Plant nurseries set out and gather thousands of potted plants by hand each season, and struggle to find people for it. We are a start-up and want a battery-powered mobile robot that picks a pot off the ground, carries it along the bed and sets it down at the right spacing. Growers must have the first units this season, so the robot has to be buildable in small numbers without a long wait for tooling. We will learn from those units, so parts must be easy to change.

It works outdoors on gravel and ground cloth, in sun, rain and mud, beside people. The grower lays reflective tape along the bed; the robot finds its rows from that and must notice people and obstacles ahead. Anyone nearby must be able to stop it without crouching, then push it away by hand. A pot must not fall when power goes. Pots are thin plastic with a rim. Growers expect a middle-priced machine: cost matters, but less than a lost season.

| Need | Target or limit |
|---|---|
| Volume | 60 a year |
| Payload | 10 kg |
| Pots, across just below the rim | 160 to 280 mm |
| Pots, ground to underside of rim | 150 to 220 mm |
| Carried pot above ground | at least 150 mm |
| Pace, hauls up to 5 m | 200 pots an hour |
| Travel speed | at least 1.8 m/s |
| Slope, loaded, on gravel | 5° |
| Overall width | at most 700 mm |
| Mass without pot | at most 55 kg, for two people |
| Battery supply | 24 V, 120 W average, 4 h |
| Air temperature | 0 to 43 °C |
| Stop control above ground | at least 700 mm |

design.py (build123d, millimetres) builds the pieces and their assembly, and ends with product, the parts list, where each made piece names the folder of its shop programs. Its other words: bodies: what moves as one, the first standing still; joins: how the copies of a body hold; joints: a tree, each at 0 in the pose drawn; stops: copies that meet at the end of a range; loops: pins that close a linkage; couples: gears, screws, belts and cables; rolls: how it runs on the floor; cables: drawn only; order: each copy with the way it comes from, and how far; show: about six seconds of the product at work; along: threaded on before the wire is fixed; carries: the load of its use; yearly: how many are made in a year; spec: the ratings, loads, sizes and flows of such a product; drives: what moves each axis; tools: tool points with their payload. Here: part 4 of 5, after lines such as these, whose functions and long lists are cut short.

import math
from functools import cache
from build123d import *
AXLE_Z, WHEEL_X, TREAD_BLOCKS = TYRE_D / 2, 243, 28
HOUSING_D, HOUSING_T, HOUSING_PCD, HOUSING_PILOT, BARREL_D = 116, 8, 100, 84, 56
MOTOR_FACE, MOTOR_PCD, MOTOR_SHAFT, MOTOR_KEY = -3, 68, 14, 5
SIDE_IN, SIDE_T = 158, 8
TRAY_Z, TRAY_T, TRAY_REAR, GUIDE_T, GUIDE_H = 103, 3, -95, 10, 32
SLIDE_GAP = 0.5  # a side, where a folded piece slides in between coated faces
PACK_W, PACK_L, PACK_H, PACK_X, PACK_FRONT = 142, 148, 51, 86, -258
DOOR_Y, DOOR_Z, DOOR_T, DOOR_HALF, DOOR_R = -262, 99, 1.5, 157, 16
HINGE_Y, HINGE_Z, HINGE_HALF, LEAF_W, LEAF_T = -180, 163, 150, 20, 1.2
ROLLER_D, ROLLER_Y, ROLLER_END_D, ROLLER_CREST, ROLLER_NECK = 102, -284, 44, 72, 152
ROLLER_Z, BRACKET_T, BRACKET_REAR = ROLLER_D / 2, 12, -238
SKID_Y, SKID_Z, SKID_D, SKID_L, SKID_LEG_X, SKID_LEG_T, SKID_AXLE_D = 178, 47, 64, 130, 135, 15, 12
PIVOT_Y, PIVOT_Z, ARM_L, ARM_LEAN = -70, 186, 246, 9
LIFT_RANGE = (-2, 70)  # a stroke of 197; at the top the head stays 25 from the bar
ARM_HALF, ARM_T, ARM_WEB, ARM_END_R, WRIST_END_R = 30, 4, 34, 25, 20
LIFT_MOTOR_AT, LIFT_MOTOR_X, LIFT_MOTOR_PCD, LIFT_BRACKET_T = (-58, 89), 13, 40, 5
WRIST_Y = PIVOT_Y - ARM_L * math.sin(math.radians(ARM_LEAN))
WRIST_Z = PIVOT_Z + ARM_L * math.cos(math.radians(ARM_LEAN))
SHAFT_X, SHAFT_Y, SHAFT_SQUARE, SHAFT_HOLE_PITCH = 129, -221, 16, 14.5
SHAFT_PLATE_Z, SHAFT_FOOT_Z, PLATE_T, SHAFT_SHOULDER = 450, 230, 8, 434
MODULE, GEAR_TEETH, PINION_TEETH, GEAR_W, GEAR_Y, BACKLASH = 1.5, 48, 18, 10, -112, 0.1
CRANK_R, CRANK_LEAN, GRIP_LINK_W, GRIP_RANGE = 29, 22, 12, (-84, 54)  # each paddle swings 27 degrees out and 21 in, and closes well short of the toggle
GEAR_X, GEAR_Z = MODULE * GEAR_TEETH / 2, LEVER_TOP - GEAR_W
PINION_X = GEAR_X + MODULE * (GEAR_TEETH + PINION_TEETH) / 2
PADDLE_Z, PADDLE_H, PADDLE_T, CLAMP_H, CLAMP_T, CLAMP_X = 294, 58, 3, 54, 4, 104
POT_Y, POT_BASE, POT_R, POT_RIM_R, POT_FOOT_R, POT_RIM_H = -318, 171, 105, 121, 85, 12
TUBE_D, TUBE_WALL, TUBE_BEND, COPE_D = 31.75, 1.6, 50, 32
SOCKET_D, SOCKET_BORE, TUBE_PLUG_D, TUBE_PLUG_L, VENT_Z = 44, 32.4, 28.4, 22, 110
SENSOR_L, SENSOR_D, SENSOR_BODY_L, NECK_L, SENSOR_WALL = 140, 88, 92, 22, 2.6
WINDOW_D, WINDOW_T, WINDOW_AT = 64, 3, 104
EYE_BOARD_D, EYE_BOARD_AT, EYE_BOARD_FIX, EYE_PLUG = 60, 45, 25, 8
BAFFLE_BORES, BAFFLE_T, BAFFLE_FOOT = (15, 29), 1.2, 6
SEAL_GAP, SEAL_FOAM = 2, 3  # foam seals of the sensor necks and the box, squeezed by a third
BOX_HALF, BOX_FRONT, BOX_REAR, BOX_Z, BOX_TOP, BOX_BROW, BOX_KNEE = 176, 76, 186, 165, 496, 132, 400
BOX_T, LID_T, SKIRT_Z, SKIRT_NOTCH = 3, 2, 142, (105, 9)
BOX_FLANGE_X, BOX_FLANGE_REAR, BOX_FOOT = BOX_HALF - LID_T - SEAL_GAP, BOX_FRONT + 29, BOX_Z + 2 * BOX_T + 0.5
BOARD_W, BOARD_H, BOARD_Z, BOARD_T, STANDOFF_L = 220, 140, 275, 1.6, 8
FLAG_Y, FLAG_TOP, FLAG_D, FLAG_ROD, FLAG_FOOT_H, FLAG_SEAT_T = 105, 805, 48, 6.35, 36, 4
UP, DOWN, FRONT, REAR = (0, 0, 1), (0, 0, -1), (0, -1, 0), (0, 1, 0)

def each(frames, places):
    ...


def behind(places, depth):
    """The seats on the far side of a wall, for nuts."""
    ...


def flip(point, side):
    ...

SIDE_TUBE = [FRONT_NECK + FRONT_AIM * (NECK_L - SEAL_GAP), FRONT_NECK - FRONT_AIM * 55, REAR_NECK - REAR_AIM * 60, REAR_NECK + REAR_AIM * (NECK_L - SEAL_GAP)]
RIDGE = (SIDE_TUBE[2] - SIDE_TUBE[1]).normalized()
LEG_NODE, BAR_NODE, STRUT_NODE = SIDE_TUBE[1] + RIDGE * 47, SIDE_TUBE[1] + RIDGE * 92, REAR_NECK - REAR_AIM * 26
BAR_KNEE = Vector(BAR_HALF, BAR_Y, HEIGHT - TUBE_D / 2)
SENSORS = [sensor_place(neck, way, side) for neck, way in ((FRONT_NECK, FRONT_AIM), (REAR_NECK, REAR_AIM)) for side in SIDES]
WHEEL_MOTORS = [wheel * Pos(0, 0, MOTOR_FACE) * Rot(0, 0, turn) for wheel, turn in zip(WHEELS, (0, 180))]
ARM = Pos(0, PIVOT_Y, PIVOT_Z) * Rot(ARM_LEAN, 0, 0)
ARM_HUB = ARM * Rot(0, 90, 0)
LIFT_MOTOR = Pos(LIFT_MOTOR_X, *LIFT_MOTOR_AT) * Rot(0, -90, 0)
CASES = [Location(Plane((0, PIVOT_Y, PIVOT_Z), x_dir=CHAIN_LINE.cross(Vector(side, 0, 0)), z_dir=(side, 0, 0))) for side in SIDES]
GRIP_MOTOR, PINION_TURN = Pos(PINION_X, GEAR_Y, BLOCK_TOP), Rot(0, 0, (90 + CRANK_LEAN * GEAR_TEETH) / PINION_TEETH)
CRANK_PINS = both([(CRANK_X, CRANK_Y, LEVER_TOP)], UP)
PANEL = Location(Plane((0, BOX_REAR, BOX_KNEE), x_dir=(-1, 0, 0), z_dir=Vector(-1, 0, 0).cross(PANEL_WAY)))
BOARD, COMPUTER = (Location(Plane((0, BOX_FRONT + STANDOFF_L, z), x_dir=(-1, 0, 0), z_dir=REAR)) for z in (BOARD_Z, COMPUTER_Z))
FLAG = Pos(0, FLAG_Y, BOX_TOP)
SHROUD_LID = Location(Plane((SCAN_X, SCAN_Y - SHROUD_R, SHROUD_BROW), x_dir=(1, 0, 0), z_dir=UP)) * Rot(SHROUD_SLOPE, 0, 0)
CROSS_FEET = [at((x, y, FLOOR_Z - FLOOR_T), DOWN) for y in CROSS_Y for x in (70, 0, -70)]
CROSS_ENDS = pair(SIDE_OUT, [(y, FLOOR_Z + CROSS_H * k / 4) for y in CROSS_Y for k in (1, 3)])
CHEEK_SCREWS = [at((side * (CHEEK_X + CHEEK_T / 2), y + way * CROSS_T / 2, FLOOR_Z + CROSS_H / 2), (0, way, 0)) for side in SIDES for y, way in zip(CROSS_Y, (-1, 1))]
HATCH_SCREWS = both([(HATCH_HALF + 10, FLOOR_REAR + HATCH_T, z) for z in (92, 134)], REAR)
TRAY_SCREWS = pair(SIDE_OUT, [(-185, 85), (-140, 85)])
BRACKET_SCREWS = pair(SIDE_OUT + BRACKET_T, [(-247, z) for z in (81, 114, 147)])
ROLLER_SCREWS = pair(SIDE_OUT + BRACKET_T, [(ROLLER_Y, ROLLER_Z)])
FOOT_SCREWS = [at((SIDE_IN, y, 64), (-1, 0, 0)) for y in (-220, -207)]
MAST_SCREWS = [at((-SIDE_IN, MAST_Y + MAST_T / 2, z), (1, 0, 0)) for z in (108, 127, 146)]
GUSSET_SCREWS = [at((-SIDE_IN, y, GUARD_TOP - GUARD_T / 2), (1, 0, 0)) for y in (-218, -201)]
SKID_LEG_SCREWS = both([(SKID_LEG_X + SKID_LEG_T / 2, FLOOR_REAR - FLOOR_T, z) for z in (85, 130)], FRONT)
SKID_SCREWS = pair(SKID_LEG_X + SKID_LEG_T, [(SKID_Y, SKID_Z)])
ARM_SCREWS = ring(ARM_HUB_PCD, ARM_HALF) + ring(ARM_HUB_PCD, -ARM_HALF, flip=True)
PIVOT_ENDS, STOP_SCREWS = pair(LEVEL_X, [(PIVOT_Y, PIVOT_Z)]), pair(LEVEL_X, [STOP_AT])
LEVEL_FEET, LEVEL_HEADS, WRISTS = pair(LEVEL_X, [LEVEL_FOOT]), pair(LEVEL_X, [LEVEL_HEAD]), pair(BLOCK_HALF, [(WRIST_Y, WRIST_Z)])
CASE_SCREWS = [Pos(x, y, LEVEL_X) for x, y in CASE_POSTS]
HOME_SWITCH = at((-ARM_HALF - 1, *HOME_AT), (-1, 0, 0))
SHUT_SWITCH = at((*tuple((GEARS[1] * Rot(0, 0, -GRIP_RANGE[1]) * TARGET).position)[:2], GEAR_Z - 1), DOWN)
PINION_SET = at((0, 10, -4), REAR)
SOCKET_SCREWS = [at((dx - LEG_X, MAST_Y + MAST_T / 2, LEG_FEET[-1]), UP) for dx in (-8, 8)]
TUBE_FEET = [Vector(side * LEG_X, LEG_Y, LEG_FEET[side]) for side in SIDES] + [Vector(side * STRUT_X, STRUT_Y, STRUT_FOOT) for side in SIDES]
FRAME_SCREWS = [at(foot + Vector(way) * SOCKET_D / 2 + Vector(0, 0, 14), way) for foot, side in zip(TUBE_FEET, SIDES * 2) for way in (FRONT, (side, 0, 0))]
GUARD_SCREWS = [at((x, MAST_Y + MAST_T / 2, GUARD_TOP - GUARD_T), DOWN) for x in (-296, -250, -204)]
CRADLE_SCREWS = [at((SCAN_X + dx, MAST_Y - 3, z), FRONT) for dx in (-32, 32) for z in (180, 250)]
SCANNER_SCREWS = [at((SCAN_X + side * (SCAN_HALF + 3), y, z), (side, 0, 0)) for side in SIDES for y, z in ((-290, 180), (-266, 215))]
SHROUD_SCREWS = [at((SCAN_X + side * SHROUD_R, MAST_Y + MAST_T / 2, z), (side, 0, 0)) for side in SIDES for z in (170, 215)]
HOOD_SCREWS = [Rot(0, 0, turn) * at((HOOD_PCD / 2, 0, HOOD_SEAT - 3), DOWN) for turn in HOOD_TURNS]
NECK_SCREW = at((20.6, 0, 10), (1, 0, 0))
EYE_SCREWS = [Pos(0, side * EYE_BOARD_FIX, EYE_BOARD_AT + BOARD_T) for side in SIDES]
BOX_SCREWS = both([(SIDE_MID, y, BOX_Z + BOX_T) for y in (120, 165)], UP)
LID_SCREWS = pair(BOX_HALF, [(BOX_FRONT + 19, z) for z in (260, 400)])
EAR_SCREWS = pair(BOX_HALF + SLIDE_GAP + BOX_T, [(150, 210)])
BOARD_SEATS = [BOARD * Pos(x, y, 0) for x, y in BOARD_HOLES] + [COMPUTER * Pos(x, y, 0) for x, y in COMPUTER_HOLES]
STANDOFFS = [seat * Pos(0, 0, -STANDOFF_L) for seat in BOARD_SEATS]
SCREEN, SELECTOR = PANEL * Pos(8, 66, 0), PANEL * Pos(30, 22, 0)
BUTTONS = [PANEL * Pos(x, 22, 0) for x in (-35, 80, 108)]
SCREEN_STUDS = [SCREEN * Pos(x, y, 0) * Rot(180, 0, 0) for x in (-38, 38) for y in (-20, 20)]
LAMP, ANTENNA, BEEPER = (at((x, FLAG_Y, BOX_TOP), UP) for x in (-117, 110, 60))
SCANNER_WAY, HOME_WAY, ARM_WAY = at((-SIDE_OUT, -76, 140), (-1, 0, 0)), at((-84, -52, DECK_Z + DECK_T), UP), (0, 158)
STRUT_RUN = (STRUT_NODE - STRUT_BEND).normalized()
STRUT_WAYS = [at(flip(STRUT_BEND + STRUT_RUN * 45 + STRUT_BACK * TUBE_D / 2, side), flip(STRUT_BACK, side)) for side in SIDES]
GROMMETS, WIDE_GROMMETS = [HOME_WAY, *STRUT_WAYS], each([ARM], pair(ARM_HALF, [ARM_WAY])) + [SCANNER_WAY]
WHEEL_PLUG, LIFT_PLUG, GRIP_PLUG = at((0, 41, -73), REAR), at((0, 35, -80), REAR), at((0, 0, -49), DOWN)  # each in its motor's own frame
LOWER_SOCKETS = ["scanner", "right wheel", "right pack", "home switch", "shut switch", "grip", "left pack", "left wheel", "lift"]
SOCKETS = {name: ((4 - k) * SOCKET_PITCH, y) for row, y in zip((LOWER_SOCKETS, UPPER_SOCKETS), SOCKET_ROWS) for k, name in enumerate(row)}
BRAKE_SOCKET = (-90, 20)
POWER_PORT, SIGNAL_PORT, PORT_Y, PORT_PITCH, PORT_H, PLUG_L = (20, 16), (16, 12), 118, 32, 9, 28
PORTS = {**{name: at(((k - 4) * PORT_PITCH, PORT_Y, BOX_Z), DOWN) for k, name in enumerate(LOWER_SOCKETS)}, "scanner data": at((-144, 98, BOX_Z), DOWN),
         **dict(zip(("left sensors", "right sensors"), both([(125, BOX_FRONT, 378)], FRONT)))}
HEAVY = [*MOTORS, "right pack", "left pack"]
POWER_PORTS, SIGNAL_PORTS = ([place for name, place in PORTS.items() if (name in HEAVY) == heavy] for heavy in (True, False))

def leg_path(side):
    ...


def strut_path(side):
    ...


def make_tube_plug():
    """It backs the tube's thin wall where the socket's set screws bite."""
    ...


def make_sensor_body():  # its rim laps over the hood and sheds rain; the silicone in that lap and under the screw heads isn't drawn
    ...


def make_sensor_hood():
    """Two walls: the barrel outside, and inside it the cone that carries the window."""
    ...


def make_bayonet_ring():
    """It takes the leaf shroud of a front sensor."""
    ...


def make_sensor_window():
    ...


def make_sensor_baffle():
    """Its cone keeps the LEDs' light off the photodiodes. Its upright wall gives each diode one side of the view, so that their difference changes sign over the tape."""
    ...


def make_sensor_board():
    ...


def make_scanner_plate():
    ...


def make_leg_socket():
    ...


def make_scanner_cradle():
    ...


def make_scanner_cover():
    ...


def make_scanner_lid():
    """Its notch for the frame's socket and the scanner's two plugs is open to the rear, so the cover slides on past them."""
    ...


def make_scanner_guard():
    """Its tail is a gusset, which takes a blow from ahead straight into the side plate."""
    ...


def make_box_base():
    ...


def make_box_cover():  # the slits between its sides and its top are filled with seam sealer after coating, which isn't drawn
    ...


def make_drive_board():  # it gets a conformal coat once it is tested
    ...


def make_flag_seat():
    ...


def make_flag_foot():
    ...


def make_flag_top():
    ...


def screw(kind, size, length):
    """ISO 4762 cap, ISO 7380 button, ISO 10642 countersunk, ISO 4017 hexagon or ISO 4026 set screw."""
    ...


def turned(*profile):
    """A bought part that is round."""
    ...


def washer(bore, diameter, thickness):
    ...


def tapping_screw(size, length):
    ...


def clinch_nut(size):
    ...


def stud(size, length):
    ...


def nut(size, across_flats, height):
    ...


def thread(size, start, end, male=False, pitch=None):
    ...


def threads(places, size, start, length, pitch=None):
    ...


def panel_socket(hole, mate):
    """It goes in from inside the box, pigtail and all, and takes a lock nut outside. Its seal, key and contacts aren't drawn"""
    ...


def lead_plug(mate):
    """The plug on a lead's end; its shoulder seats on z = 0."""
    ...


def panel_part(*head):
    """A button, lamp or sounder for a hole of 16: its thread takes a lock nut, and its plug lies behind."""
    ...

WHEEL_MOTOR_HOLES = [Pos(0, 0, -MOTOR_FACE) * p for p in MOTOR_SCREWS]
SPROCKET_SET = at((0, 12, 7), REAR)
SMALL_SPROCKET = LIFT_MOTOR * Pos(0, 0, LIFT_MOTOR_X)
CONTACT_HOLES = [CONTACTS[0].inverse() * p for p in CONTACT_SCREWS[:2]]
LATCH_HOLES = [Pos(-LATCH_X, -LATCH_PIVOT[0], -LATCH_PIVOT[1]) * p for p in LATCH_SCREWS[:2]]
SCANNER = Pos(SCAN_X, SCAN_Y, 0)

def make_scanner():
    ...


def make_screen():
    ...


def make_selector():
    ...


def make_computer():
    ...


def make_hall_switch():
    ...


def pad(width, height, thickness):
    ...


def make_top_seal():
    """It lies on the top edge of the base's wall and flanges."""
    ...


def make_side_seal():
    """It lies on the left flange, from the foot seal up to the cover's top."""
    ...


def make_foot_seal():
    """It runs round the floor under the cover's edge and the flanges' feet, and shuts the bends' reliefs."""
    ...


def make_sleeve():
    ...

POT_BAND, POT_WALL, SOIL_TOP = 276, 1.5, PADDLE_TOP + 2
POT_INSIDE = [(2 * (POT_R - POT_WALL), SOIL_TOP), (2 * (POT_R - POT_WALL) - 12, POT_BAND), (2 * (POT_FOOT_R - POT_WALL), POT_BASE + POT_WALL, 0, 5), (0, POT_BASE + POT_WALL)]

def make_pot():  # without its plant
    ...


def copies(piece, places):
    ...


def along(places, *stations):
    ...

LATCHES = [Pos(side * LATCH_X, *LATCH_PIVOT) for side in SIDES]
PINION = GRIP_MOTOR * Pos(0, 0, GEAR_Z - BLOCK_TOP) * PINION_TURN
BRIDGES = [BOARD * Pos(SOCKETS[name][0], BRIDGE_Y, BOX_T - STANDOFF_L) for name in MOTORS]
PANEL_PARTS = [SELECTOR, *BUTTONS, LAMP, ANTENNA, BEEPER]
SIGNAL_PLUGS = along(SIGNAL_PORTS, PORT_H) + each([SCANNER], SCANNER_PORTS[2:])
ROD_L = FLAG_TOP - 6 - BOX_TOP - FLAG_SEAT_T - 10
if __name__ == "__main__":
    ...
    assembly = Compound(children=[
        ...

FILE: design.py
        *copies(make_tube_plug(), [Pos(foot) for foot in TUBE_FEET]),  # Tube plug
        *copies(screw("ISO4026", 6, 6), along(FRAME_SCREWS, (TUBE_D - SOCKET_D) / 2 + 6)),  # Frame screw
        make_sleeve(),  # Reflective sleeve-1
        *copies(make_sensor_body(), SENSORS),  # Sensor body
        *copies(tapping_screw(4.2, 9.5), each(SENSORS, [NECK_SCREW])),  # Neck screw
        *copies(washer(26, TUBE_D, SEAL_FOAM), along(SENSORS, NECK_L - SEAL_FOAM)),  # Neck seal
        *copies(make_sensor_board(), along(SENSORS, EYE_BOARD_AT)),  # Sensor board
        *copies(make_sensor_baffle(), along(SENSORS, EYE_BOARD_AT + BOARD_T)),  # Sensor baffle
        *copies(tapping_screw(2.9, 16), along(each(SENSORS, EYE_SCREWS), BAFFLE_FOOT)),  # Sensor board screw
        *copies(make_sensor_window(), along(SENSORS, WINDOW_AT)),  # Sensor window
        *copies(make_sensor_hood(), SENSORS),  # Sensor hood
        *copies(make_bayonet_ring(), SENSORS[:2]),  # Bayonet ring
        *copies(tapping_screw(2.9, 13), each(SENSORS, HOOD_SCREWS)),  # Hood screw
        make_scanner_plate(),  # Scanner plate-1
        make_leg_socket(),  # Leg socket-1
        *copies(screw("ISO10642", 5, 16), SOCKET_SCREWS),  # Socket screw
        make_scanner_guard(),  # Scanner guard-1
        *copies(screw("ISO4762", 5, 25), GUARD_SCREWS),  # Guard screw
        make_scanner_cradle(),  # Scanner cradle-1
        *copies(screw("ISO7380", 5, 10), CRADLE_SCREWS + SCANNER_SCREWS),  # Cradle screw
        SCANNER * make_scanner(),  # Laser scanner-1
        make_scanner_cover(),  # Scanner cover-1
        SHROUD_LID * make_scanner_lid(),  # Scanner lid-1
        *copies(screw("ISO7380", 4, 8), SHROUD_SCREWS),  # Scanner cover screw
        make_box_base(),  # Box base-1
        *copies(screw("ISO4762", 5, 12), BOX_SCREWS),  # Box screw
        make_box_cover(),  # Box cover-1
        *copies(screw("ISO7380", 4, 10), LID_SCREWS + EAR_SCREWS),  # Box cover screw
        *copies(clinch_nut(4), behind(LID_SCREWS, LID_T + SEAL_GAP + BOX_T) + behind(EAR_SCREWS, LID_T + SLIDE_GAP + BOX_T)),  # Box nut
        make_top_seal(),  # Top seal-1
        *copies(make_side_seal(), [Pos(), Pos(-2 * BOX_FLANGE_X - SEAL_FOAM, 0, 0)]),  # Side seal
        make_foot_seal(),  # Foot seal-1
        Pos(0, BOX_FRONT, 472) * Rot(90, 0, 0) * pad(96, 32, 0.5),  # Rating plate-1
        *copies(panel_socket(*POWER_PORT), POWER_PORTS),  # Power socket
        *copies(panel_socket(*SIGNAL_PORT), SIGNAL_PORTS),  # Signal socket
        *copies(lead_plug(POWER_PORT[1]), along(POWER_PORTS, PORT_H)),  # Power plug
        *copies(lead_plug(SIGNAL_PORT[1]), SIGNAL_PLUGS),  # Signal plug
        *copies(nut(20, 24, 4), POWER_PORTS),  # Socket nut
        *copies(nut(16, 19, 4), SIGNAL_PORTS + behind(PANEL_PARTS, LID_T)),  # Lock nut
        *copies(washer(3, 4.2, STANDOFF_L), STANDOFFS),  # Standoff
        *copies(screw("ISO7380", 3, 6), along(BOARD_SEATS, BOARD_T)),  # Board screw
        *copies(pad(20, 20, 6), BRIDGES),  # Thermal pad
        BOARD * make_drive_board(),  # Drive board-1
        COMPUTER * make_computer(),  # Computer-1
        SCREEN * make_screen(),  # Screen-1
        *copies(stud(3, 8), SCREEN_STUDS),  # Screen stud
        *copies(nut(3, 5.5, 2.4), along(SCREEN_STUDS, LID_T + 2)),  # Screen nut
        SELECTOR * make_selector(),  # Selector knob-1
        BUTTONS[0] * panel_part((18, 0), (18, 3), (12, 3), (12, 8, 1), (0, 8)),  # Power switch-1
        BUTTONS[1] * panel_part((26, 0), (26, 9, 1), (18, 9), (18, 12, 1), (0, 12)),  # Start button-1
        BUTTONS[2] * panel_part((26, 0), (26, 9, 1), (18, 9), (18, 12, 1), (0, 12)),  # Home button-1
        LAMP * panel_part((26, 0), (26, 6), (23, 6), (23, 24, 0, 11), (0, 24)),  # Lamp-1
        ANTENNA * panel_part((30, 0), (28, 9, 0, 4), (0, 9)),  # Antenna-1
        BEEPER * panel_part((22, 0), (22, 6, 1), (0, 6)),  # Beeper-1
        FLAG * make_flag_seat(),  # Flag seat-1
        FLAG * make_hall_switch(),  # Flag switch-1
        FLAG * Pos(0, 0, FLAG_SEAT_T) * make_flag_foot(),  # Flag foot-1
        FLAG * Pos(0, 0, FLAG_SEAT_T) * turned((0, 0), (20, 0, 0.2), (20, 5, 0.2), (0, 5)),  # Flag magnet-1
        FLAG * Pos(0, 0, FLAG_SEAT_T + 10) * turned((0, 0), (FLAG_ROD, 0), (FLAG_ROD, ROD_L), (0, ROD_L)),  # Flag rod-1
        Pos(0, FLAG_Y, FLAG_TOP) * make_flag_top(),  # Flag top-1
        Pos(0, POT_Y, 0) * make_pot(),  # Pot-1
        Pos(0, POT_Y, 0) * turned((0, SOIL_TOP), *POT_INSIDE),  # Soil-1
    ])


def made(folder, material, finish, **more):
    return {"folder": folder, "material": material, "finish": finish, **more}


def bought(name, finish=None, grams=None, **more):
    return {"bought": name, **({"finish": finish} if finish else {}), **({"grams": grams} if grams else {}), **more}


def some(name, *numbers):
    return [f"{name}-{n}" for n in numbers]


def first(name, count, start=1):
    return some(name, *range(start, start + count))


def of(number, *names):
    return [f"{name}-{number}" for name in names]


def rings(name, number):
    return of(number, f"{name} inner ring", f"{name} outer ring")


def way_of(place):
    return [round(v, 4) for v in Plane(place).z_dir]


def put(what, way=None, travel=60, **more):
    what = [what] if isinstance(what, str) else what
    return {"put": what, **({"from": way_of(way) if isinstance(way, Location) else list(way), "travel": travel} if way else {}), **more}


def fit(name, places, start=1, travel=30):
    """Screws, nuts or bushes go in along their own axes; those of one direction in one step."""
    ways = {}
    for n, place in enumerate(places, start):
        ways.setdefault(tuple(way_of(place)), []).append(f"{name}-{n}")
    return [put(names, way, travel) for way, names in ways.items()]


def group(name, steps, way=None, travel=60, **more):
    return [{"group": name, "steps": steps}, put("@" + name, way, travel, **more)]


def hinge(name, on, moves, point, axis, **more):
    return {"name": name, "type": "hinge", "on": on, "moves": moves, "at": list(point), "axis": list(axis), **more}


SHEET, ALU, STAINLESS, ACETAL = "aluminium 5052-H32", "aluminium 6061-T6", "stainless steel 304", "acetal (POM)"
FRAME_GREY, BOX_GREY, DARK_PAINT, ORANGE = "#4d5e6d paint", "#3e4957 paint", "#2a2f38 paint", "#f2761a paint"
LIGHT, BLACK_PLASTIC, BLACK_ANODISED = "anodised aluminium", "#1d1e21 plastic", "black anodised"
BRIGHT = "stainless steel"
WHEEL = "pneumatic wheel 256 x 78 on a 4 inch steel rim"
WHEEL_DRIVE = "planetary gear motor 24 V 200 W, 3300 rpm, 22:1, IP65, with quadrature encoder and suppression"
LIFT_DRIVE = "planetary gear motor 24 V 100 W, 3000 rpm, 100:1, IP65, with power-off brake 0.3 N m, quadrature encoder and suppression"
GRIP_DRIVE = "worm gear motor 24 V 40 W, 3700 rpm, 60:1, IP65, with quadrature encoder and suppression"
DOOR_HINGE, DOOR_LATCH = "stainless friction piano hinge 300 x 40 with stop, 0.6 N m", "spring-loaded hook latch, stainless"
PROXIMITY, BUTTON = "inductive proximity switch M8 x 1, 24 V, 2 mm on all metals", "sealed push button, 16 mm, 24 V 2 A"
PANEL_THREAD = [thread(16, (0, 0, 0), (0, 0, -10), True, 1.5)]
X, LEFT, RIGHT, HANDS = (1, 0, 0), (1, 0, 0), (-1, 0, 0), {1: "left", 2: "right"}
OUT, IN = {1: LEFT, 2: RIGHT}, {1: RIGHT, 2: LEFT}


def wheel_drive_steps(n):
    inner, outer = 2 * n - 1, 2 * n
    return group(f"{HANDS[n]} drive", [
        put(f"Wheel housing-{n}"), put(rings("Wheel bearing", inner), IN[n]), put(f"Wheel axle-{n}", IN[n], 100), put(f"Wheel spacer-{n}", OUT[n], 70),
        put(rings("Wheel bearing", outer), OUT[n]), put(f"Wheel shim-{n}", OUT[n]), put(f"Wheel seal-{n}", OUT[n]), put(f"Wheel key-{n}", DOWN, 25),
        put(of(n, "Wheel motor", "Wheel motor shaft"), IN[n]), put(first("Wheel motor screw", 4, 4 * n - 3), OUT[n], 80)], OUT[n], 170) + [put(first("Housing screw", 4, 4 * n - 3), OUT[n])]


def wheel_steps(n):
    return [put(first("Fender spacer", 2, 2 * n - 1), OUT[n]), put(f"Fender-{n}", OUT[n], 120), put(first("Fender washer", 2, 2 * n - 1), OUT[n]), put(first("Fender screw", 2, 2 * n - 1), OUT[n]),
            put(f"Wheel hub-{n}", OUT[n]), put(f"Axle washer-{n}", OUT[n]), put(f"Axle bolt-{n}", OUT[n]), put(of(n, "Tyre", "Rim"), OUT[n], 120), put(first("Wheel bolt", 4, 4 * n - 3), OUT[n])]


def paddle_steps(n):
    studs = 4 * n - 3
    paddle = [put(f"Paddle-{n}"), put(first("Paddle stud", 4, studs), IN[n], 15), put(f"Paddle clamp-{n}", OUT[n], 20), put(first("Paddle nut", 4, studs), OUT[n], 10), put(f"Clamp block-{n}", OUT[n])]
    shaft = [put(f"Paddle shaft-{n}"), put(f"Shaft collar-{n}", UP), put(f"Slide bush-{n}", DOWN, 120), *group(f"{HANDS[n]} paddle", paddle, DOWN, 110),
             put(f"Height knob-{n}", FRONT, 25), put(f"Bush set screw-{n}", LEFT, 10)]
    return [*group(f"{HANDS[n]} shaft plate", [put(f"Shaft plate-{n}"), put(rings("Upper bearing", n), UP)], UP), put(first("Yoke screw", 2, 2 * n - 1), REAR),
            *group(f"{HANDS[n]} shaft", shaft, DOWN), put(f"Lever shim-{n}", UP), put(f"Lever key-{n}", LEFT, 10), put(f"Lever hub-{n}", UP), put(f"Shaft cap-{n}", UP), put(f"Cap screw-{n}", UP),
            *group(f"{HANDS[n]} shaft foot", [put(f"Shaft foot-{n}"), put(rings("Lower bearing", n), UP)], DOWN), put(first("Yoke screw", 2, 3 + 2 * n), REAR)]


def sensor_steps(n):
    place = SENSORS[n - 1]
    return group(f"sensor {n}", [
        put(f"Sensor body-{n}"), put(f"Neck seal-{n}", place * Rot(180, 0, 0), 30), put(f"Sensor board-{n}", place), put(f"Sensor baffle-{n}", place),
        put(first("Sensor board screw", 2, 2 * n - 1), place), *([put(f"Bayonet ring-{n}", place)] if n in HANDS else []),
        *group(f"hood {n}", [put(f"Sensor hood-{n}"), put(f"Sensor window-{n}", place * Rot(180, 0, 0), 30)], place),
        *fit("Hood screw", each([place], HOOD_SCREWS), 3 * n - 2, 70)], place) + fit("Neck screw", [place * NECK_SCREW], n)


def gear_steps(n):
    lower, upper = 2 * n - 1, 2 * n
    gear = [put(f"Crank gear-{n}"), put(rings("Gear bearing", lower), DOWN, 20), put(f"Bearing shim-{n}", UP, 20), put(rings("Gear bearing", upper), UP, 20)]
    return [put(f"Gear shim-{n}", UP, 20), *group(f"{HANDS[n]} gear", gear, UP), put(f"Gear pin-{n}", UP)]


def plug_steps(name, ports):
    """The plugs under the box come in through the hatch, below those that are there; the sensors' plugs go straight on at its front."""
    through_hatch = lambda x: [[0, 0, -38], [-x / 3, -2, 0], [0, 120, 0]]
    return [put(f"{name}-{n}", path=through_hatch(port.position.X)) if port.position.Z < BOX_Z + 1 else put(f"{name}-{n}", port, 10) for n, port in enumerate(ports, 1)]


def tower_steps(n):
    return group(f"{HANDS[n]} tower", [
        put(f"{HANDS[n].title()} strut tower-1"), put(f"Strut post-{n}", UP), put(f"Strut post screw-{n + 2}", DOWN, 70), put(f"Strut collar-{n}", UP), put(f"Strut post screw-{n}", UP),
        put(f"Corner post-{n}", FRONT), put(first("Post screw", 2, 2 * n - 1), FRONT)], UP, 150)


# Every machine screw takes medium thread lock, but for the knobs, which have a nylon patch.
ORDER = [
    put("Floor pan-1"), put(first("Hatch nut", len(HATCH_SCREWS)), FRONT, 10),
    *group("stabiliser", [put("Stabiliser axle-1"), put("Stabiliser roller-1", LEFT, 210), put("Stabiliser spacer-1", LEFT, 80), put("Stabiliser spacer-2", RIGHT, 80),
                          put("Stabiliser leg-1", LEFT), put("Stabiliser leg-2", RIGHT), *fit("Stabiliser screw", SKID_SCREWS)], REAR),
    *fit("Stabiliser leg screw", SKID_LEG_SCREWS),
    put("Left side plate-1", UP, 130), put("Right side plate-1", UP, 130), put(first("Floor screw", 8), DOWN),
    put("Roller bracket-1", LEFT), put("Roller bracket-2", RIGHT), *fit("Bracket screw", BRACKET_SCREWS),
    put("Leg foot-1", LEFT), put("Scanner plate-1", RIGHT), *fit("Side screw", FOOT_SCREWS + MAST_SCREWS),
    put("Scanner guard-1", RIGHT, 150), *fit("Gusset screw", GUSSET_SCREWS), put(first("Guard screw", 3), DOWN),
    *group("lift", [
        put("Arm-1"), put("Pivot bush-5", RIGHT, 10), put("Pivot bush-6", LEFT, 10), put("Arm pad-1", FRONT), *fit("Wide grommet", WIDE_GROMMETS[:2], travel=12),
        *group("hub", [put("Arm hub-1"), put(rings("Arm bearing", 1), LEFT), put("Hub spacer-1", RIGHT), put(rings("Arm bearing", 2), RIGHT), put("Large sprocket-1", RIGHT),
                       put(first("Sprocket screw", 4), RIGHT), put("Chain case-1", LEFT), put("Chain case-2", RIGHT)], REAR, 110),
        *fit("Arm screw", each([ARM_HUB], ARM_SCREWS)), put("Arm axle-1", LEFT, 90), put("Arm spacer-1", LEFT), put("Arm spacer-2", RIGHT), put("Lift cheek-1", LEFT),
        *group("lift drive", [put("Lift motor bracket-1"), put(of(1, "Lift motor", "Lift motor shaft"), LEFT), put(first("Lift motor screw", 4), RIGHT, 50), put("Small sprocket-1", RIGHT),
                              *fit("Sprocket set screw", [SMALL_SPROCKET * SPROCKET_SET])], DOWN, 80),
        put(first("Lug washer", 2), LEFT, 10), put(first("Lug screw", 2), LEFT),
        put("Chain-1", in_place="threaded"),  # it hangs on the large sprocket since the case went on; its connecting link is closed on the small one, through the bracket's open bore
        *group("outboard", [put("Bearing carrier-1"), put(rings("Outboard bearing", 1), LEFT, 20)], RIGHT, 30), put("Carrier set screw-1", DOWN, 10),
        *group("stop", [put("Stop rod-1"), put("Stop buffer-1", RIGHT, 75)], RIGHT, 80), put("Lift cheek-2", RIGHT), *fit("Stop screw", STOP_SCREWS), *fit("Case screw", each(CASES, CASE_SCREWS)),
        *fit("Pivot washer", PIVOT_ENDS), *fit("Pivot screw", PIVOT_ENDS),
        put(first("Lug washer", 2, 3), RIGHT, 10), put(first("Lug screw", 2, 3), RIGHT),  # the chain is tensioned on the bench, and all four are tightened
        put("Cross member-1", FRONT), put("Cross member-2", REAR), *fit("Lift screw", CHEEK_SCREWS)], UP, 170),
    *fit("Cross member screw", CROSS_ENDS), put(first("Floor screw", len(CROSS_FEET), 9), DOWN),
    *wheel_drive_steps(1), *wheel_drive_steps(2),
    *group("tray", [put("Battery tray-1"), *fit("Tray nut", behind(TRAY_SCREWS, 0), travel=10), put(first("Guide nut", 2), DOWN, 10), put("Pack guide-1", UP), put(first("Guide screw", 2), UP),
                    put(first("Contact block", 2), FRONT), put(first("Contact screw", 4), REAR)], path=[[0, 0, 28], [0, -260, 0]]),
    *fit("Tray screw", TRAY_SCREWS), put("Buffer post-1", UP, 90), put("Buffer post screw-1", DOWN),
    put("Deck-1", path=[[0, 0, 29], [0, 280, 0]]), put("Home switch-1", RIGHT, 20), put("Switch nut-1", RIGHT, 25),
    *group("roof", [put("Battery roof-1"), put(first("Roof nut", 4), DOWN, 10)], path=[[0, 0, 8], [0, -180, 0]]), put("Arm buffer-1", UP, 30),
    put(first("Deck screw", 4), UP), *fit("Grommet", GROMMETS[:1], 1, 12), *fit("Wide grommet", [SCANNER_WAY], 3, 12), *tower_steps(1), *tower_steps(2),
    put(first("Tower washer", 4), UP, 10), put(first("Tower screw", 4), UP),  # these stay finger tight until the frame stands in its sockets
    put(first("Battery pack", 2), FRONT, 200),  # in the shop the packs go in last, under the open door
    *group("door", [put("Battery door-1"), put(of(1, "Hinge leaf", "Door leaf"), UP), put(of(1, "Latch base", "Latch lever"), FRONT), put(of(2, "Latch base", "Latch lever"), FRONT),
                    put(first("Latch screw", 4) + ["Door pad-1"], REAR)], UP),
    put(first("Hinge screw", 4), UP), put("Keeper pin-1", LEFT, 45), put("Keeper pin-2", RIGHT, 45),
    *group("roller", [put("Roller drum-1"), put("Tolerance ring-1", LEFT), put("Tolerance ring-2", RIGHT), put(rings("Roller bearing", 1), LEFT), put("Roller spacer-1", RIGHT, 150), put(rings("Roller bearing", 2), RIGHT), put("Roller axle-1", LEFT, 260),
                      *[put(f"{name}-{n}", OUT[n], 110) for n in HANDS for name in ("Roller sleeve", "Roller cone")]], DOWN, 110), *fit("Roller washer", ROLLER_SCREWS, travel=10), *fit("Roller screw", ROLLER_SCREWS),
    *group("wrist", [put("Head block-1"), put("Level rod-1", LEFT, 80), put("Rod set screw-1", REAR, 10), put(first("Yoke dowel", 2), FRONT, 15)], UP), *fit("Pivot pin", WRISTS, 5),
    *[step for n in (1, 2) for step in group(f"{HANDS[n]} level link", [put(f"Level link-{n}"), put(some("Pivot bush", n, n + 2), IN[n], 10)], OUT[n], 10)],
    *fit("Pivot pin", LEVEL_FEET + LEVEL_HEADS),
    *group("grip drive", [put(of(1, "Grip motor", "Grip motor shaft")), put("Grip pinion-1", UP), *fit("Pinion set screw", [PINION * PINION_SET]), put("Gear deck-1", UP),
                          put(first("Gear deck screw", 4, 5), UP), put("Shut switch-1", DOWN, 20), put("Switch nut-2", DOWN, 25)], UP),
    put(first("Gear deck screw", 4), UP),
    *gear_steps(1), *gear_steps(2), put("Gear shield-1", UP, 30), put(first("Shield screw", 3), UP),
    *group("gripper", [put("Yoke-1"), *group("carrier", [put("Pusher carrier-1"), put(first("Carrier nut", 4), DOWN, 10)], FRONT), put(first("Carrier screw", 4), FRONT), put("Pusher bar-1", UP), put(first("Pusher knob", 2), UP),
                       *paddle_steps(1), *paddle_steps(2)], FRONT, 120), put("Yoke fixing screw-1", FRONT),
    *[step for n in (1, 2) for step in group(f"{HANDS[n]} grip link", [put(f"Grip link-{n}"), put(some("Link bush", n, n + 2), DOWN, 10)], UP)], put(first("Link pin", 4), UP),
    put("Head cover-1", UP, 90), put("Clamp plate-1", FRONT), put(first("Head screw", 4) + first("Cover screw", 2), FRONT),
    *group("box", [put("Box base-1"), *fit("Box nut", behind(LID_SCREWS, 0), travel=10), put(first("Standoff", len(STANDOFFS)), FRONT, 15), put("Rating plate-1", FRONT, 10),
                   *fit("Power socket", behind(POWER_PORTS, 0), travel=20), *fit("Signal socket", behind(SIGNAL_PORTS, 0), travel=20), *fit("Socket nut", POWER_PORTS, travel=12), *fit("Lock nut", SIGNAL_PORTS, travel=12),
                   put(first("Thermal pad", 4), REAR), put("Foot seal-1", REAR, 120), put("Side seal-1", LEFT, 10), put("Side seal-2", RIGHT, 10), put("Top seal-1", UP, 10),
                   put(of(1, "Drive board", "Computer"), REAR), put(first("Board screw", len(STANDOFFS)), REAR)], UP, 100),
    put(first("Box screw", 4), UP), *plug_steps("Power plug", POWER_PORTS), *plug_steps("Signal plug", SIGNAL_PORTS), put("Service hatch-1", path=[[0, 1.5, 0], [0, 0, -150]]), *fit("Hatch screw", HATCH_SCREWS, travel=15),
    *group("box cover", [put("Box cover-1"), *fit("Box nut", behind(EAR_SCREWS, 0), 5, 10), put(first("Screen stud", 4), SCREEN, 15), put("Screen-1", SCREEN_STUDS[0], 20),
                         put(first("Screen nut", 4), SCREEN_STUDS[0], 10), put(of(1, "Selector knob", "Power switch", "Start button", "Home button"), PANEL, 30),
                         put(of(1, "Lamp", "Antenna", "Beeper", "Flag seat"), UP, 30), *fit("Lock nut", behind(PANEL_PARTS, 0), len(SIGNAL_PORTS) + 1, 26), put("Flag switch-1", DOWN, 15)], REAR, 130),
    *fit("Box cover screw", LID_SCREWS + EAR_SCREWS), *wheel_steps(1), *wheel_steps(2),
    put("Leg socket-1", UP), put(first("Socket screw", 2), UP),
    put("Scanner cradle-1", FRONT), put(first("Cradle screw", 4), FRONT), put("Laser scanner-1", FRONT, 80), *fit("Cradle screw", SCANNER_SCREWS, 5),
    *group("frame", [put("Top bar-1"), put("Left side tube-1", BAR_NODE - BAR_KNEE), put("Right side tube-1", flip(BAR_NODE - BAR_KNEE, -1)),
                     *[put(f"{hand} {name}-1", flip((path[1] - path[2]).normalized(), side)) for name, path in (("leg", leg_path(1)), ("strut", strut_path(1))) for hand, side in (("Left", 1), ("Right", -1))],
                     put(first("Tube plug", 4), DOWN, 30)], UP, 480),
    *fit("Frame screw", FRAME_SCREWS, travel=10), *fit("Grommet", STRUT_WAYS, 2, 12), put("Reflective sleeve-1", in_place="wound"),
    put(first("Signal plug", 2, len(SIGNAL_PORTS) + 1), UP, 10),
    *group("scanner cover", [put("Scanner cover-1"), put("Scanner lid-1", UP)], FRONT, 170), *fit("Scanner cover screw", SHROUD_SCREWS),
    *[step for n in (1, 2, 3, 4) for step in sensor_steps(n)],
    *group("flag", [put("Flag foot-1"), put("Flag magnet-1", DOWN), put("Flag rod-1", UP), put("Flag top-1", UP)], UP),
    *group("pot", [put("Pot-1"), put("Soil-1", UP, 180)], UP, 200),
]

BODIES = {
    "chassis": ["Floor pan-1"],
    **{f"{hand} wheel": of(n, "Wheel motor shaft", "Wheel axle", "Wheel spacer", "Wheel shim", "Wheel key", "Wheel hub", "Axle washer", "Axle bolt", "Tyre", "Rim")
       + first("Wheel bearing inner ring", 2, 2 * n - 1) + first("Wheel bolt", 4, 4 * n - 3) for n, hand in HANDS.items()},
    "roller": ["Roller drum-1", *first("Tolerance ring", 2), *first("Roller bearing outer ring", 2)],
    **{f"{hand} cone": [f"Roller cone-{n}"] for n, hand in HANDS.items()},
    "stabiliser": ["Stabiliser roller-1"],
    "lift shaft": of(1, "Lift motor shaft", "Small sprocket", "Sprocket set screw", "Outboard bearing inner ring"),
    "arm": of(1, "Arm", "Arm hub", "Large sprocket", "Arm pad") + first("Arm screw", 8) + first("Sprocket screw", 4) + first("Arm bearing outer ring", 2) + some("Pivot bush", 5, 6) + first("Wide grommet", 2),
    **{f"{hand} level link": [f"Level link-{n}", *some("Pivot bush", n, n + 2)] for n, hand in HANDS.items()},
    "head": of(1, "Head block", "Level rod", "Rod set screw", "Yoke", "Head cover", "Clamp plate", "Gear deck", "Grip motor", "Shut switch", "Pusher carrier", "Pusher bar", "Gear shield", "Yoke fixing screw")
    + ["Switch nut-2"] + first("Gear bearing inner ring", 4) + first("Shield screw", 3) + first("Pivot pin", 4, 3) + first("Head screw", 4) + first("Gear deck screw", 8) + first("Yoke screw", 8) + first("Carrier screw", 4) + first("Carrier nut", 4)
    + [c for n in HANDS for c in of(n, "Cover screw", "Shaft plate", "Shaft foot", "Upper bearing outer ring", "Lower bearing outer ring", "Pusher knob", "Yoke dowel", "Gear pin", "Gear shim", "Bearing shim")],
    "grip shaft": of(1, "Grip motor shaft", "Grip pinion", "Pinion set screw"),
    **{f"{hand} gear": [f"Crank gear-{n}", *first("Gear bearing outer ring", 2, 2 * n - 1), f"Link pin-{n}"] for n, hand in HANDS.items()},
    **{f"{hand} grip link": [f"Grip link-{n}", *some("Link bush", n, n + 2)] for n, hand in HANDS.items()},
    **{f"{hand} paddle": of(n, "Paddle", "Paddle shaft", "Shaft collar", "Upper bearing inner ring", "Lower bearing inner ring", "Lever shim", "Lever key", "Lever hub", "Shaft cap", "Cap screw",
                            "Paddle clamp", "Clamp block", "Height knob", "Slide bush", "Bush set screw")
       + first("Paddle stud", 4, 4 * n - 3) + first("Paddle nut", 4, 4 * n - 3) + [f"Link pin-{n + 2}"] for n, hand in HANDS.items()},
    "pot": of(1, "Pot", "Soil"),
    "door": of(1, "Battery door", "Door leaf", "Door pad") + first("Latch base", 2) + first("Latch screw", 4),
    **{f"{hand} latch": [f"Latch lever-{n}"] for n, hand in HANDS.items()},
}


def joined(name, numbers, to, how):
    return [[f"{name}-{n}", to, how] for n in numbers]


JOINS = [
    *[[f"{hand} side tube-1", other, "weld"] for hand in ("Left", "Right") for other in ("Top bar-1", f"{hand} leg-1", f"{hand} strut-1")],  # TIG, all round
    ["Scanner lid-1", "Scanner cover-1", "weld"],  # TIG, ground flush
    *[[f"Tube plug-{n}", f"{tube}-1", "weld"] for n, tube in enumerate(("Left leg", "Right leg", "Left strut", "Right strut"), 1)],  # TIG, round the end face
    ["Door leaf-1", "Battery door-1", "weld"],  # spot welds
    *joined("Tray nut", range(1, 5), "Battery tray-1", "press"), *joined("Roof nut", range(1, 5), "Battery roof-1", "press"),
    *joined("Hatch nut", range(1, 5), "Floor pan-1", "press"), *joined("Guide nut", (1, 2), "Battery tray-1", "press"), *joined("Carrier nut", range(1, 5), "Pusher carrier-1", "press"),
    *joined("Box nut", range(1, 5), "Box base-1", "press"), *joined("Box nut", (5, 6), "Box cover-1", "press"),
    *joined("Standoff", range(1, len(STANDOFFS) + 1), "Box base-1", "press"), *joined("Screen stud", range(1, 5), "Box cover-1", "press"),
    *joined("Arm bearing outer ring", (1, 2), "Arm hub-1", "press"), *joined("Pivot bush", (5, 6), "Arm-1", "press"),
    ["Outboard bearing outer ring-1", "Bearing carrier-1", "press"], ["Outboard bearing inner ring-1", "Lift motor shaft-1", "glue"],  # retaining compound
    *joined("Yoke dowel", HANDS, "Head block-1", "press"),
    *[join for n in HANDS for join in (
        *joined("Wheel bearing outer ring", (2 * n - 1, 2 * n), f"Wheel housing-{n}", "press"), [f"Wheel seal-{n}", f"Wheel housing-{n}", "press"],
        [f"Tolerance ring-{n}", "Roller drum-1", "press"], [f"Roller bearing outer ring-{n}", f"Tolerance ring-{n}", "press"], [f"Keeper pin-{n}", f"Roller bracket-{n}", "press"],
        *joined("Pivot bush", (n, n + 2), f"Level link-{n}", "press"), *joined("Gear bearing outer ring", (2 * n - 1, 2 * n), f"Crank gear-{n}", "press"), *joined("Link bush", (n, n + 2), f"Grip link-{n}", "press"),
        [f"Upper bearing outer ring-{n}", f"Shaft plate-{n}", "press"], [f"Lower bearing outer ring-{n}", f"Shaft foot-{n}", "glue"],  # retaining compound
        [f"Lower bearing inner ring-{n}", f"Paddle shaft-{n}", "press"],
        *joined("Paddle stud", range(4 * n - 3, 4 * n + 1), f"Paddle-{n}", "press"))],
    *joined("Wide grommet", (1, 2), "Arm-1", "press"), ["Wide grommet-3", "Right side plate-1", "press"],
    ["Grommet-1", "Deck-1", "press"], ["Grommet-2", "Left strut-1", "press"], ["Grommet-3", "Right strut-1", "press"],
    ["Stop buffer-1", "Stop rod-1", "press"], ["Arm pad-1", "Arm-1", "glue"], ["Reflective sleeve-1", "Left leg-1", "glue"],
    *[[pad_or_seal, "Box base-1", "glue"] for pad_or_seal in first("Thermal pad", 4) + first("Side seal", 2) + of(1, "Top seal", "Foot seal", "Rating plate")],  # all self-adhesive
    ["Flag magnet-1", "Flag foot-1", "glue"], ["Flag rod-1", "Flag foot-1", "glue"], ["Flag top-1", "Flag rod-1", "glue"], ["Flag magnet-1", "Flag seat-1", "magnet"],
    *[[f"Sensor window-{n}", f"Sensor hood-{n}", "glue"] for n in range(1, len(SENSORS) + 1)], *[[f"Bayonet ring-{n}", f"Sensor body-{n}", "glue"] for n in HANDS],
    ["Door pad-1", "Battery door-1", "glue"], ["Soil-1", "Pot-1", "rests"],
]

JOINTS = [
    *[hinge(f"{hand} wheel", "chassis", f"{hand} wheel", (OUT[n][0] * WHEEL_X, 0, AXLE_Z), X) for n, hand in HANDS.items()],
    hinge("roller", "chassis", "roller", (0, ROLLER_Y, ROLLER_Z), X),
    *[hinge(f"{hand} cone", "chassis", f"{hand} cone", (OUT[n][0] * ROLLER_NECK, ROLLER_Y, ROLLER_Z), X) for n, hand in HANDS.items()],
    hinge("stabiliser", "chassis", "stabiliser", (0, SKID_Y, SKID_Z), X),
    hinge("lift", "chassis", "arm", (0, PIVOT_Y, PIVOT_Z), X, range=list(LIFT_RANGE)),
    hinge("lift shaft", "chassis", "lift shaft", (0, *LIFT_MOTOR_AT), X),
    hinge("wrist", "arm", "head", (0, WRIST_Y, WRIST_Z), X),
    *[hinge(f"{hand} level link", "chassis", f"{hand} level link", LEVEL_FEET[n - 1].position, X) for n, hand in HANDS.items()],
    hinge("grip", "head", "left gear", (GEAR_X, GEAR_Y, GEAR_Z), UP, range=list(GRIP_RANGE)),
    hinge("right gear", "head", "right gear", (-GEAR_X, GEAR_Y, GEAR_Z), UP),
    hinge("grip shaft", "head", "grip shaft", (PINION_X, GEAR_Y, GEAR_Z), UP),
    *[hinge(f"{hand} grip link", f"{hand} gear", f"{hand} grip link", CRANK_PINS[n - 1].position, UP) for n, hand in HANDS.items()],
    *[hinge(f"{hand} paddle", "head", f"{hand} paddle", (OUT[n][0] * SHAFT_X, SHAFT_Y, SHAFT_PLATE_Z), UP) for n, hand in HANDS.items()],
    # The pot has no guide: it hangs by its rim on the paddles, and the robot drives off it when they are open
    {"name": "pot", "type": "slide", "on": "head", "moves": "pot", "at": [0, POT_Y, PADDLE_Z], "axis": FRONT, "range": [0, 260], "after": {"grip": GRIP_RANGE[0]}, "comes_out": True},
    hinge("door", "chassis", "door", (0, HINGE_Y, HINGE_Z), RIGHT, range=[0, 50], after={"grip": GRIP_RANGE[0], "pot": 260, "left latch": 35, "right latch": 35}, holds_by=of(1, "Hinge leaf", "Door leaf")),
    *[hinge(f"{hand} latch", "door", f"{hand} latch", LATCHES[n - 1].position, RIGHT, range=[0, 35], holds_by=of(n, "Latch base", "Latch lever")) for n, hand in HANDS.items()],
]


def lead(diameter, *points):
    """A cable through (body, point, direction); a point without a body lies on the chassis."""
    points = [p if isinstance(p[0], str) else ("chassis", *p) for p in points]
    return {"d": diameter, "finish": "black rubber", "through": [[body, [round(v, 1) for v in Vector(spot)], [round(v, 3) for v in Vector(way).normalized()]] for body, spot, way in points]}


def on(place, spot, way, body="chassis"):
    return body, Plane(place).from_local_coords(Vector(spot)), Plane(place).from_local_coords(Vector(way)) - place.position


def plug(place, body="chassis"):
    return on(place, (0, 0, 0), DOWN, body)


def socket(name, height=7, way=UP):
    return on(BOARD, (*SOCKETS.get(name, BRAKE_SOCKET), BOARD_T + height), way)


def into_port(name):
    """A pigtail's end, on the back of its socket in the box's wall."""
    return on(PORTS[name], (0, 0, -15), UP)


def from_box(name):
    """An outside lead's start, at its plug."""
    return on(PORTS[name], (0, 0, PORT_H + PLUG_L), UP)


def service_loop(x, z):
    """Slack that hangs in the box, so that the cover can be stood beside the robot while its leads are plugged."""
    return ((x, 166, z + 60), DOWN), ((x, 150, z), FRONT), ((x, 134, z + 50), UP)


def to_board(place, name, *between):
    """From the back of a part in the box's cover to its socket."""
    return lead(3, on(place, (0, 0, -24), DOWN), *between, *service_loop(-SOCKETS[name][0], 225), socket(name, way=DOWN))


def pack_lead(side, hand):
    return lead(7, from_box(f"{hand} pack"), ((side * 64, 92, 102), FRONT), ((side * 68, 52, 140), (0, -0.4, 1)), ((side * 80, 0, 168), FRONT),
                ((side * PACK_X, TRAY_REAR + 8, TRAY_Z + PACK_H / 2), FRONT), ((side * PACK_X, TRAY_REAR - TRAY_T, TRAY_Z + PACK_H / 2), FRONT))


def arm_lead(diameter, name, side, *end):
    """In a slack bow between the cheeks, over the arm's hub, up the channel, and out through its flange."""
    x = side * 18
    return lead(diameter, from_box(name), ((x, 94, 104), FRONT), ((x, 56, 146), (0, -0.6, 1)), ((x, -6, 228), (0, -1, -0.3)), on(ARM, (x, 14, 26), (0, -1, 0.6), "arm"),
                on(ARM, (x, -8, 50), (0, -0.6, 1), "arm"), on(ARM, (side * 6, -8, 128), UP, "arm"), on(ARM, (side * ARM_HALF, *ARM_WAY), (side, 0, 0), "arm"), *end)


def sensor_leads(side, hand):
    front, rear = SENSORS[side < 0::2]
    inlet, corner = STRUT_WAYS[side < 0], lambda k, along: ((flip(SIDE_TUBE[k] + along * 22, side)), flip(along, side))
    run, name = flip(STRUT_RUN, side), f"{hand} sensors"
    header = lambda sensor, x, way: on(sensor, (x, 0, EYE_BOARD_AT - 6), way)
    pigtail = lead(3, socket(name), ((side * 108, 118, 354), (side * 0.5, 0, 1)), into_port(name))
    feed = lead(4, from_box(name), on(inlet, (0, 0, 0), DOWN),
                (on(inlet, (0, 0, -TUBE_D / 2), DOWN)[1] + run * 16, run), (flip(STRUT_NODE, side) - run * 17, run), on(rear, (-5, 0, -10), UP), header(rear, -EYE_PLUG, UP))
    link = lead(4, header(rear, EYE_PLUG, DOWN), on(rear, (6, 0, -26), DOWN), corner(2, -RIDGE), (flip(SIDE_TUBE[1] + RIDGE * 28, side), flip(-RIDGE, side)), on(front, (0, 0, -24), UP), header(front, -EYE_PLUG, UP))
    return [pigtail, feed, link]


def scanner_lead(name, place, shift):
    """Along the floor, out through the side plate and up behind the scanner's plate. The two leads run side by side, twice the shift apart."""
    x, top = place.position.X, place.position.Z + PLUG_L
    return lead(6, from_box(name), ((shift - 108, 66, 89), (0.3, -1, 0)), ((shift - 102, -34, 89), FRONT), ((-122, -76 - shift, 114), (-0.4, 0, 1)),
                *[(SCANNER_WAY.position + Vector(dx, -shift, 0), RIGHT) for dx in (SIDE_T, 0)], ((shift - 192, -102, 140), FRONT), ((shift - 196, -160, 142), FRONT),
                ((shift - 246, -198, 230), (-0.3, 0, 1)), ((shift - 250, -218, 296), (0, -0.5, 1)), (((x + shift - 250) / 2, -250, top + 30), (0.6, -0.8, 0)), on(place, (0, 0, PLUG_L), DOWN))


CABLES = [
    *[lead(5, socket(name, 12), into_port(name)) if name in HEAVY else lead(3, socket(name), into_port(name)) for name in LOWER_SOCKETS],
    lead(3, socket("brake", 12), ((112, 122, 260), DOWN), into_port("lift")),
    lead(5, on(COMPUTER, (50, -2, 8), X), ((-146, 106, 360), DOWN), into_port("scanner data")),
    *[pack_lead(OUT[n][0], hand) for n, hand in HANDS.items()],
    *[lead(7, from_box(f"{hand} wheel"), ((OUT[n][0] * 94, 94, 104), FRONT), plug(WHEEL_MOTORS[n - 1] * WHEEL_PLUG)) for n, hand in HANDS.items()],
    lead(7, from_box("lift"), ((110, 76, 90), (-0.3, -1, 0)), plug(LIFT_MOTOR * LIFT_PLUG)),
    arm_lead(6, "grip", 1, on(GRIP_MOTOR, (5, 56, -84), X, "head"), on(GRIP_MOTOR, (30, 32, -84), FRONT, "head"), plug(GRIP_MOTOR * GRIP_PLUG, "head")),  # a loop under the motor takes the wrist's turn
    arm_lead(4, "shut switch", -1, on(SHUT_SWITCH, (0, 0, 30), DOWN, "head")),
    lead(4, from_box("home switch"), ((-40, 98, 106), (-0.4, -1, 0)), ((-52, 54, 146), (0, -0.6, 1)), ((-66, 0, 166), FRONT), ((-80, -36, 162), FRONT), on(HOME_WAY, (0, 0, 0), UP),
         on(HOME_SWITCH, (0, 0, 30), DOWN)),
    scanner_lead("scanner", SIGNAL_PLUGS[-1], 3.5), scanner_lead("scanner data", SIGNAL_PLUGS[-2], -3.5),
    *sensor_leads(1, "left"), *sensor_leads(-1, "right"),
    to_board(BUTTONS[0], "power switch"), to_board(BUTTONS[1], "start button"), to_board(BUTTONS[2], "home button"),
    to_board(LAMP, "lamp"), to_board(BEEPER, "beeper"), to_board(FLAG, "flag switch"),
    lead(4, socket("computer"), ((12, 116, 358), UP), on(COMPUTER, (-12, -32, 10), DOWN)),
    lead(3, on(SCREEN, (0, 0, -14.5), DOWN), *service_loop(-10, 290), on(COMPUTER, (10, 10, 14), DOWN)),
    lead(3, on(SELECTOR, (0, 0, -24), DOWN), *service_loop(-32, 290), on(COMPUTER, (26, -32, 10), DOWN)),
    lead(3, on(ANTENNA, (0, 0, -24), DOWN), *service_loop(90, 290), on(COMPUTER, (-28, -26, 15), DOWN)),
]

product = {
    "name": "HV-100 greenhouse pot-moving mobile robot",
    "yearly": 60,
    "pieces": {
        "Floor pan": made("floor_pan", SHEET, FRAME_GREY),
        "Left side plate": made("left_side_plate", ALU, FRAME_GREY),
        "Right side plate": made("right_side_plate", ALU, FRAME_GREY),
        "Floor screw": bought("ISO4762 M5x16", BRIGHT),
        "Cross member": made("cross_member", ALU, LIGHT),
        "Cross member screw": bought("ISO7380 M5x16", BRIGHT),
        "Lift screw": bought("ISO7380 M5x20", BRIGHT),
        "Service hatch": made("service_hatch", SHEET, FRAME_GREY),
        "Hatch screw": bought("ISO7380 M5x10", BRIGHT),
        "Hatch nut": bought("CLINCH M5"),
        "Leg foot": made("leg_foot", ALU, FRAME_GREY),
        "Side screw": bought("ISO10642 M5x20", BRIGHT),
        "Gusset screw": bought("ISO10642 M6x25", BRIGHT),
        "Battery tray": made("battery_tray", SHEET, LIGHT),
        "Tray screw": bought("ISO7380 M5x16", BRIGHT),
        "Tray nut": bought("CLINCH M5"),
        "Pack guide": made("pack_guide", "PA12", BLACK_PLASTIC),
        "Guide screw": bought("ISO4762 M4x16", BRIGHT),
        "Guide nut": bought("CLINCH M4"),
        "Contact block": bought("battery blade contact block, 2 poles, 24 V 30 A", BLACK_PLASTIC, 35, threads=threads(CONTACT_HOLES, 4, TRAY_T, 8)),
        "Contact screw": bought("ISO7380 M4x10", BRIGHT),
        "Battery pack": bought("lithium-ion battery pack 24 V 12 Ah in a keyed hard plastic case, for use in parallel, with protection board, thermistor and fuse", BLACK_PLASTIC, 2400),
        "Battery roof": made("battery_roof", SHEET, FRAME_GREY),
        "Deck": made("deck", SHEET, FRAME_GREY),
        "Deck screw": bought("ISO7380 M4x10", BRIGHT),
        "Roof nut": bought("CLINCH M4"),
        "Buffer post": made("buffer_post", ALU, LIGHT),
        "Buffer post screw": bought("ISO7380 M6x16", BRIGHT),
        "Arm buffer": bought("rubber buffer 20 x 12 with M6 stud", "black rubber", 10, threads=[thread(6, (0, 0, 0), (0, 0, -10), True)]),
        "Battery door": made("battery_door", STAINLESS, "stainless steel"),
        "Door pad": bought("self-adhesive foam strip 240 x 10 x 3.5", "black rubber", 2, material="foam"),
        "Hinge leaf": bought(DOOR_HINGE, "stainless steel", 85, material=STAINLESS),
        "Door leaf": bought(DOOR_HINGE, "stainless steel", 75, material=STAINLESS),
        "Hinge screw": bought("ISO7380 M4x6", BRIGHT),
        "Latch base": bought(DOOR_LATCH, "stainless steel", 22, threads=threads(LATCH_HOLES, 3, DOOR_T, 3)),
        "Latch lever": bought(DOOR_LATCH, "chrome", 22),
        "Latch screw": bought("ISO7380 M3x5", BRIGHT),
        "Keeper pin": bought("ISO2338 6x40"),
        "Roller bracket": made("roller_bracket", ALU, DARK_PAINT),
        "Bracket screw": bought("ISO7380 M6x20", BRIGHT),
        "Roller drum": made("roller_drum", "HDPE", "#37322f plastic"),
        "Roller cone": made("roller_cone", "HDPE", "#26262a plastic"),
        "Roller axle": made("roller_axle", "stainless steel 303", "stainless steel"),
        "Roller spacer": made("roller_spacer", ALU, LIGHT),
        "Roller sleeve": made("roller_sleeve", "stainless steel 303", "stainless steel"),
        "Tolerance ring": bought("stainless tolerance ring 32 x 34 x 9", "stainless steel", 2),
        "Roller bearing inner ring": bought("BEARING 6002"),  # sealed on both sides, 2RS
        "Roller bearing outer ring": bought("BEARING 6002"),  # sealed on both sides, 2RS
        "Roller washer": bought("large washer M8, 8.4 x 30 x 2.5", "zinc steel", 13),
        "Roller screw": bought("ISO7380 M8x25", BRIGHT),
        "Stabiliser leg": made("stabiliser_leg", ALU, LIGHT),
        "Stabiliser leg screw": bought("ISO4762 M5x16", BRIGHT),
        "Stabiliser axle": made("stabiliser_axle", "stainless steel 303", "stainless steel"),
        "Stabiliser roller": made("stabiliser_roller", ACETAL, "white plastic"),
        "Stabiliser spacer": made("stabiliser_spacer", ALU, LIGHT),
        "Stabiliser screw": bought("ISO4762 M6x25", BRIGHT),
        "Left strut tower": made("left_strut_tower", ALU, FRAME_GREY),
        "Right strut tower": made("right_strut_tower", ALU, FRAME_GREY),
        "Tower washer": bought("thick washer DIN 7349 M5, 5.3 x 15 x 2", "stainless steel", 2.4),
        "Tower screw": bought("ISO4762 M5x30", BRIGHT),
        "Corner post": made("corner_post", ALU, FRAME_GREY),
        "Post screw": bought("ISO4762 M4x16", BRIGHT),
        "Strut post": made("strut_post", "stainless steel 303", "stainless steel"),
        "Strut collar": made("strut_collar", ALU, BLACK_ANODISED),
        "Strut post screw": bought("ISO4762 M6x25", BRIGHT),
        "Fender": made("fender", "ABS", BLACK_PLASTIC),
        "Fender spacer": bought("aluminium spacer 5.3 x 10 x 15", "aluminium", 2),
        "Fender washer": bought("DIN137 M5"),
        "Fender screw": bought("ISO7380 M5x25", BRIGHT),
        "Wheel housing": made("wheel_housing", ALU, LIGHT),
        "Housing screw": bought("ISO4762 M6x16", BRIGHT),
        "Wheel motor": bought(WHEEL_DRIVE, "black paint", 2250, threads=threads(WHEEL_MOTOR_HOLES, 5, HOUSING_T - MOTOR_FACE, 11)),
        "Wheel motor shaft": bought(WHEEL_DRIVE, "steel", 55),
        "Wheel motor screw": bought("ISO4762 M5x20", BRIGHT),
        "Wheel axle": made("wheel_axle", "steel C45", "zinc steel"),
        "Wheel bearing inner ring": bought("BEARING 6004"),  # sealed on both sides, 2RS
        "Wheel bearing outer ring": bought("BEARING 6004"),  # sealed on both sides, 2RS
        "Wheel spacer": made("wheel_spacer", ALU, LIGHT),
        "Wheel shim": bought("shim ring 20 x 26 x 1", "steel", 2),
        "Wheel seal": bought("rotary shaft seal 30 x 42 x 7 NBR", "black rubber", 8, material="rubber NBR"),
        "Wheel key": bought("parallel key DIN 6885 A 6 x 6 x 18", "steel", 5),
        "Wheel hub": made("wheel_hub", ALU, LIGHT),
        "Axle washer": bought("large washer M8, 8.4 x 30 x 2.5", "zinc steel", 13),
        "Axle bolt": bought("ISO4017 M8x20", BRIGHT),
        "Tyre": bought(WHEEL, "black rubber", 1150, material="rubber NR"),
        "Rim": bought(WHEEL, "white paint", 650),
        "Wheel bolt": bought("ISO4017 M6x12", BRIGHT),
        "Lift motor bracket": made("lift_motor_bracket", ALU, LIGHT),
        "Lug washer": bought("ISO7089 M6", BRIGHT),
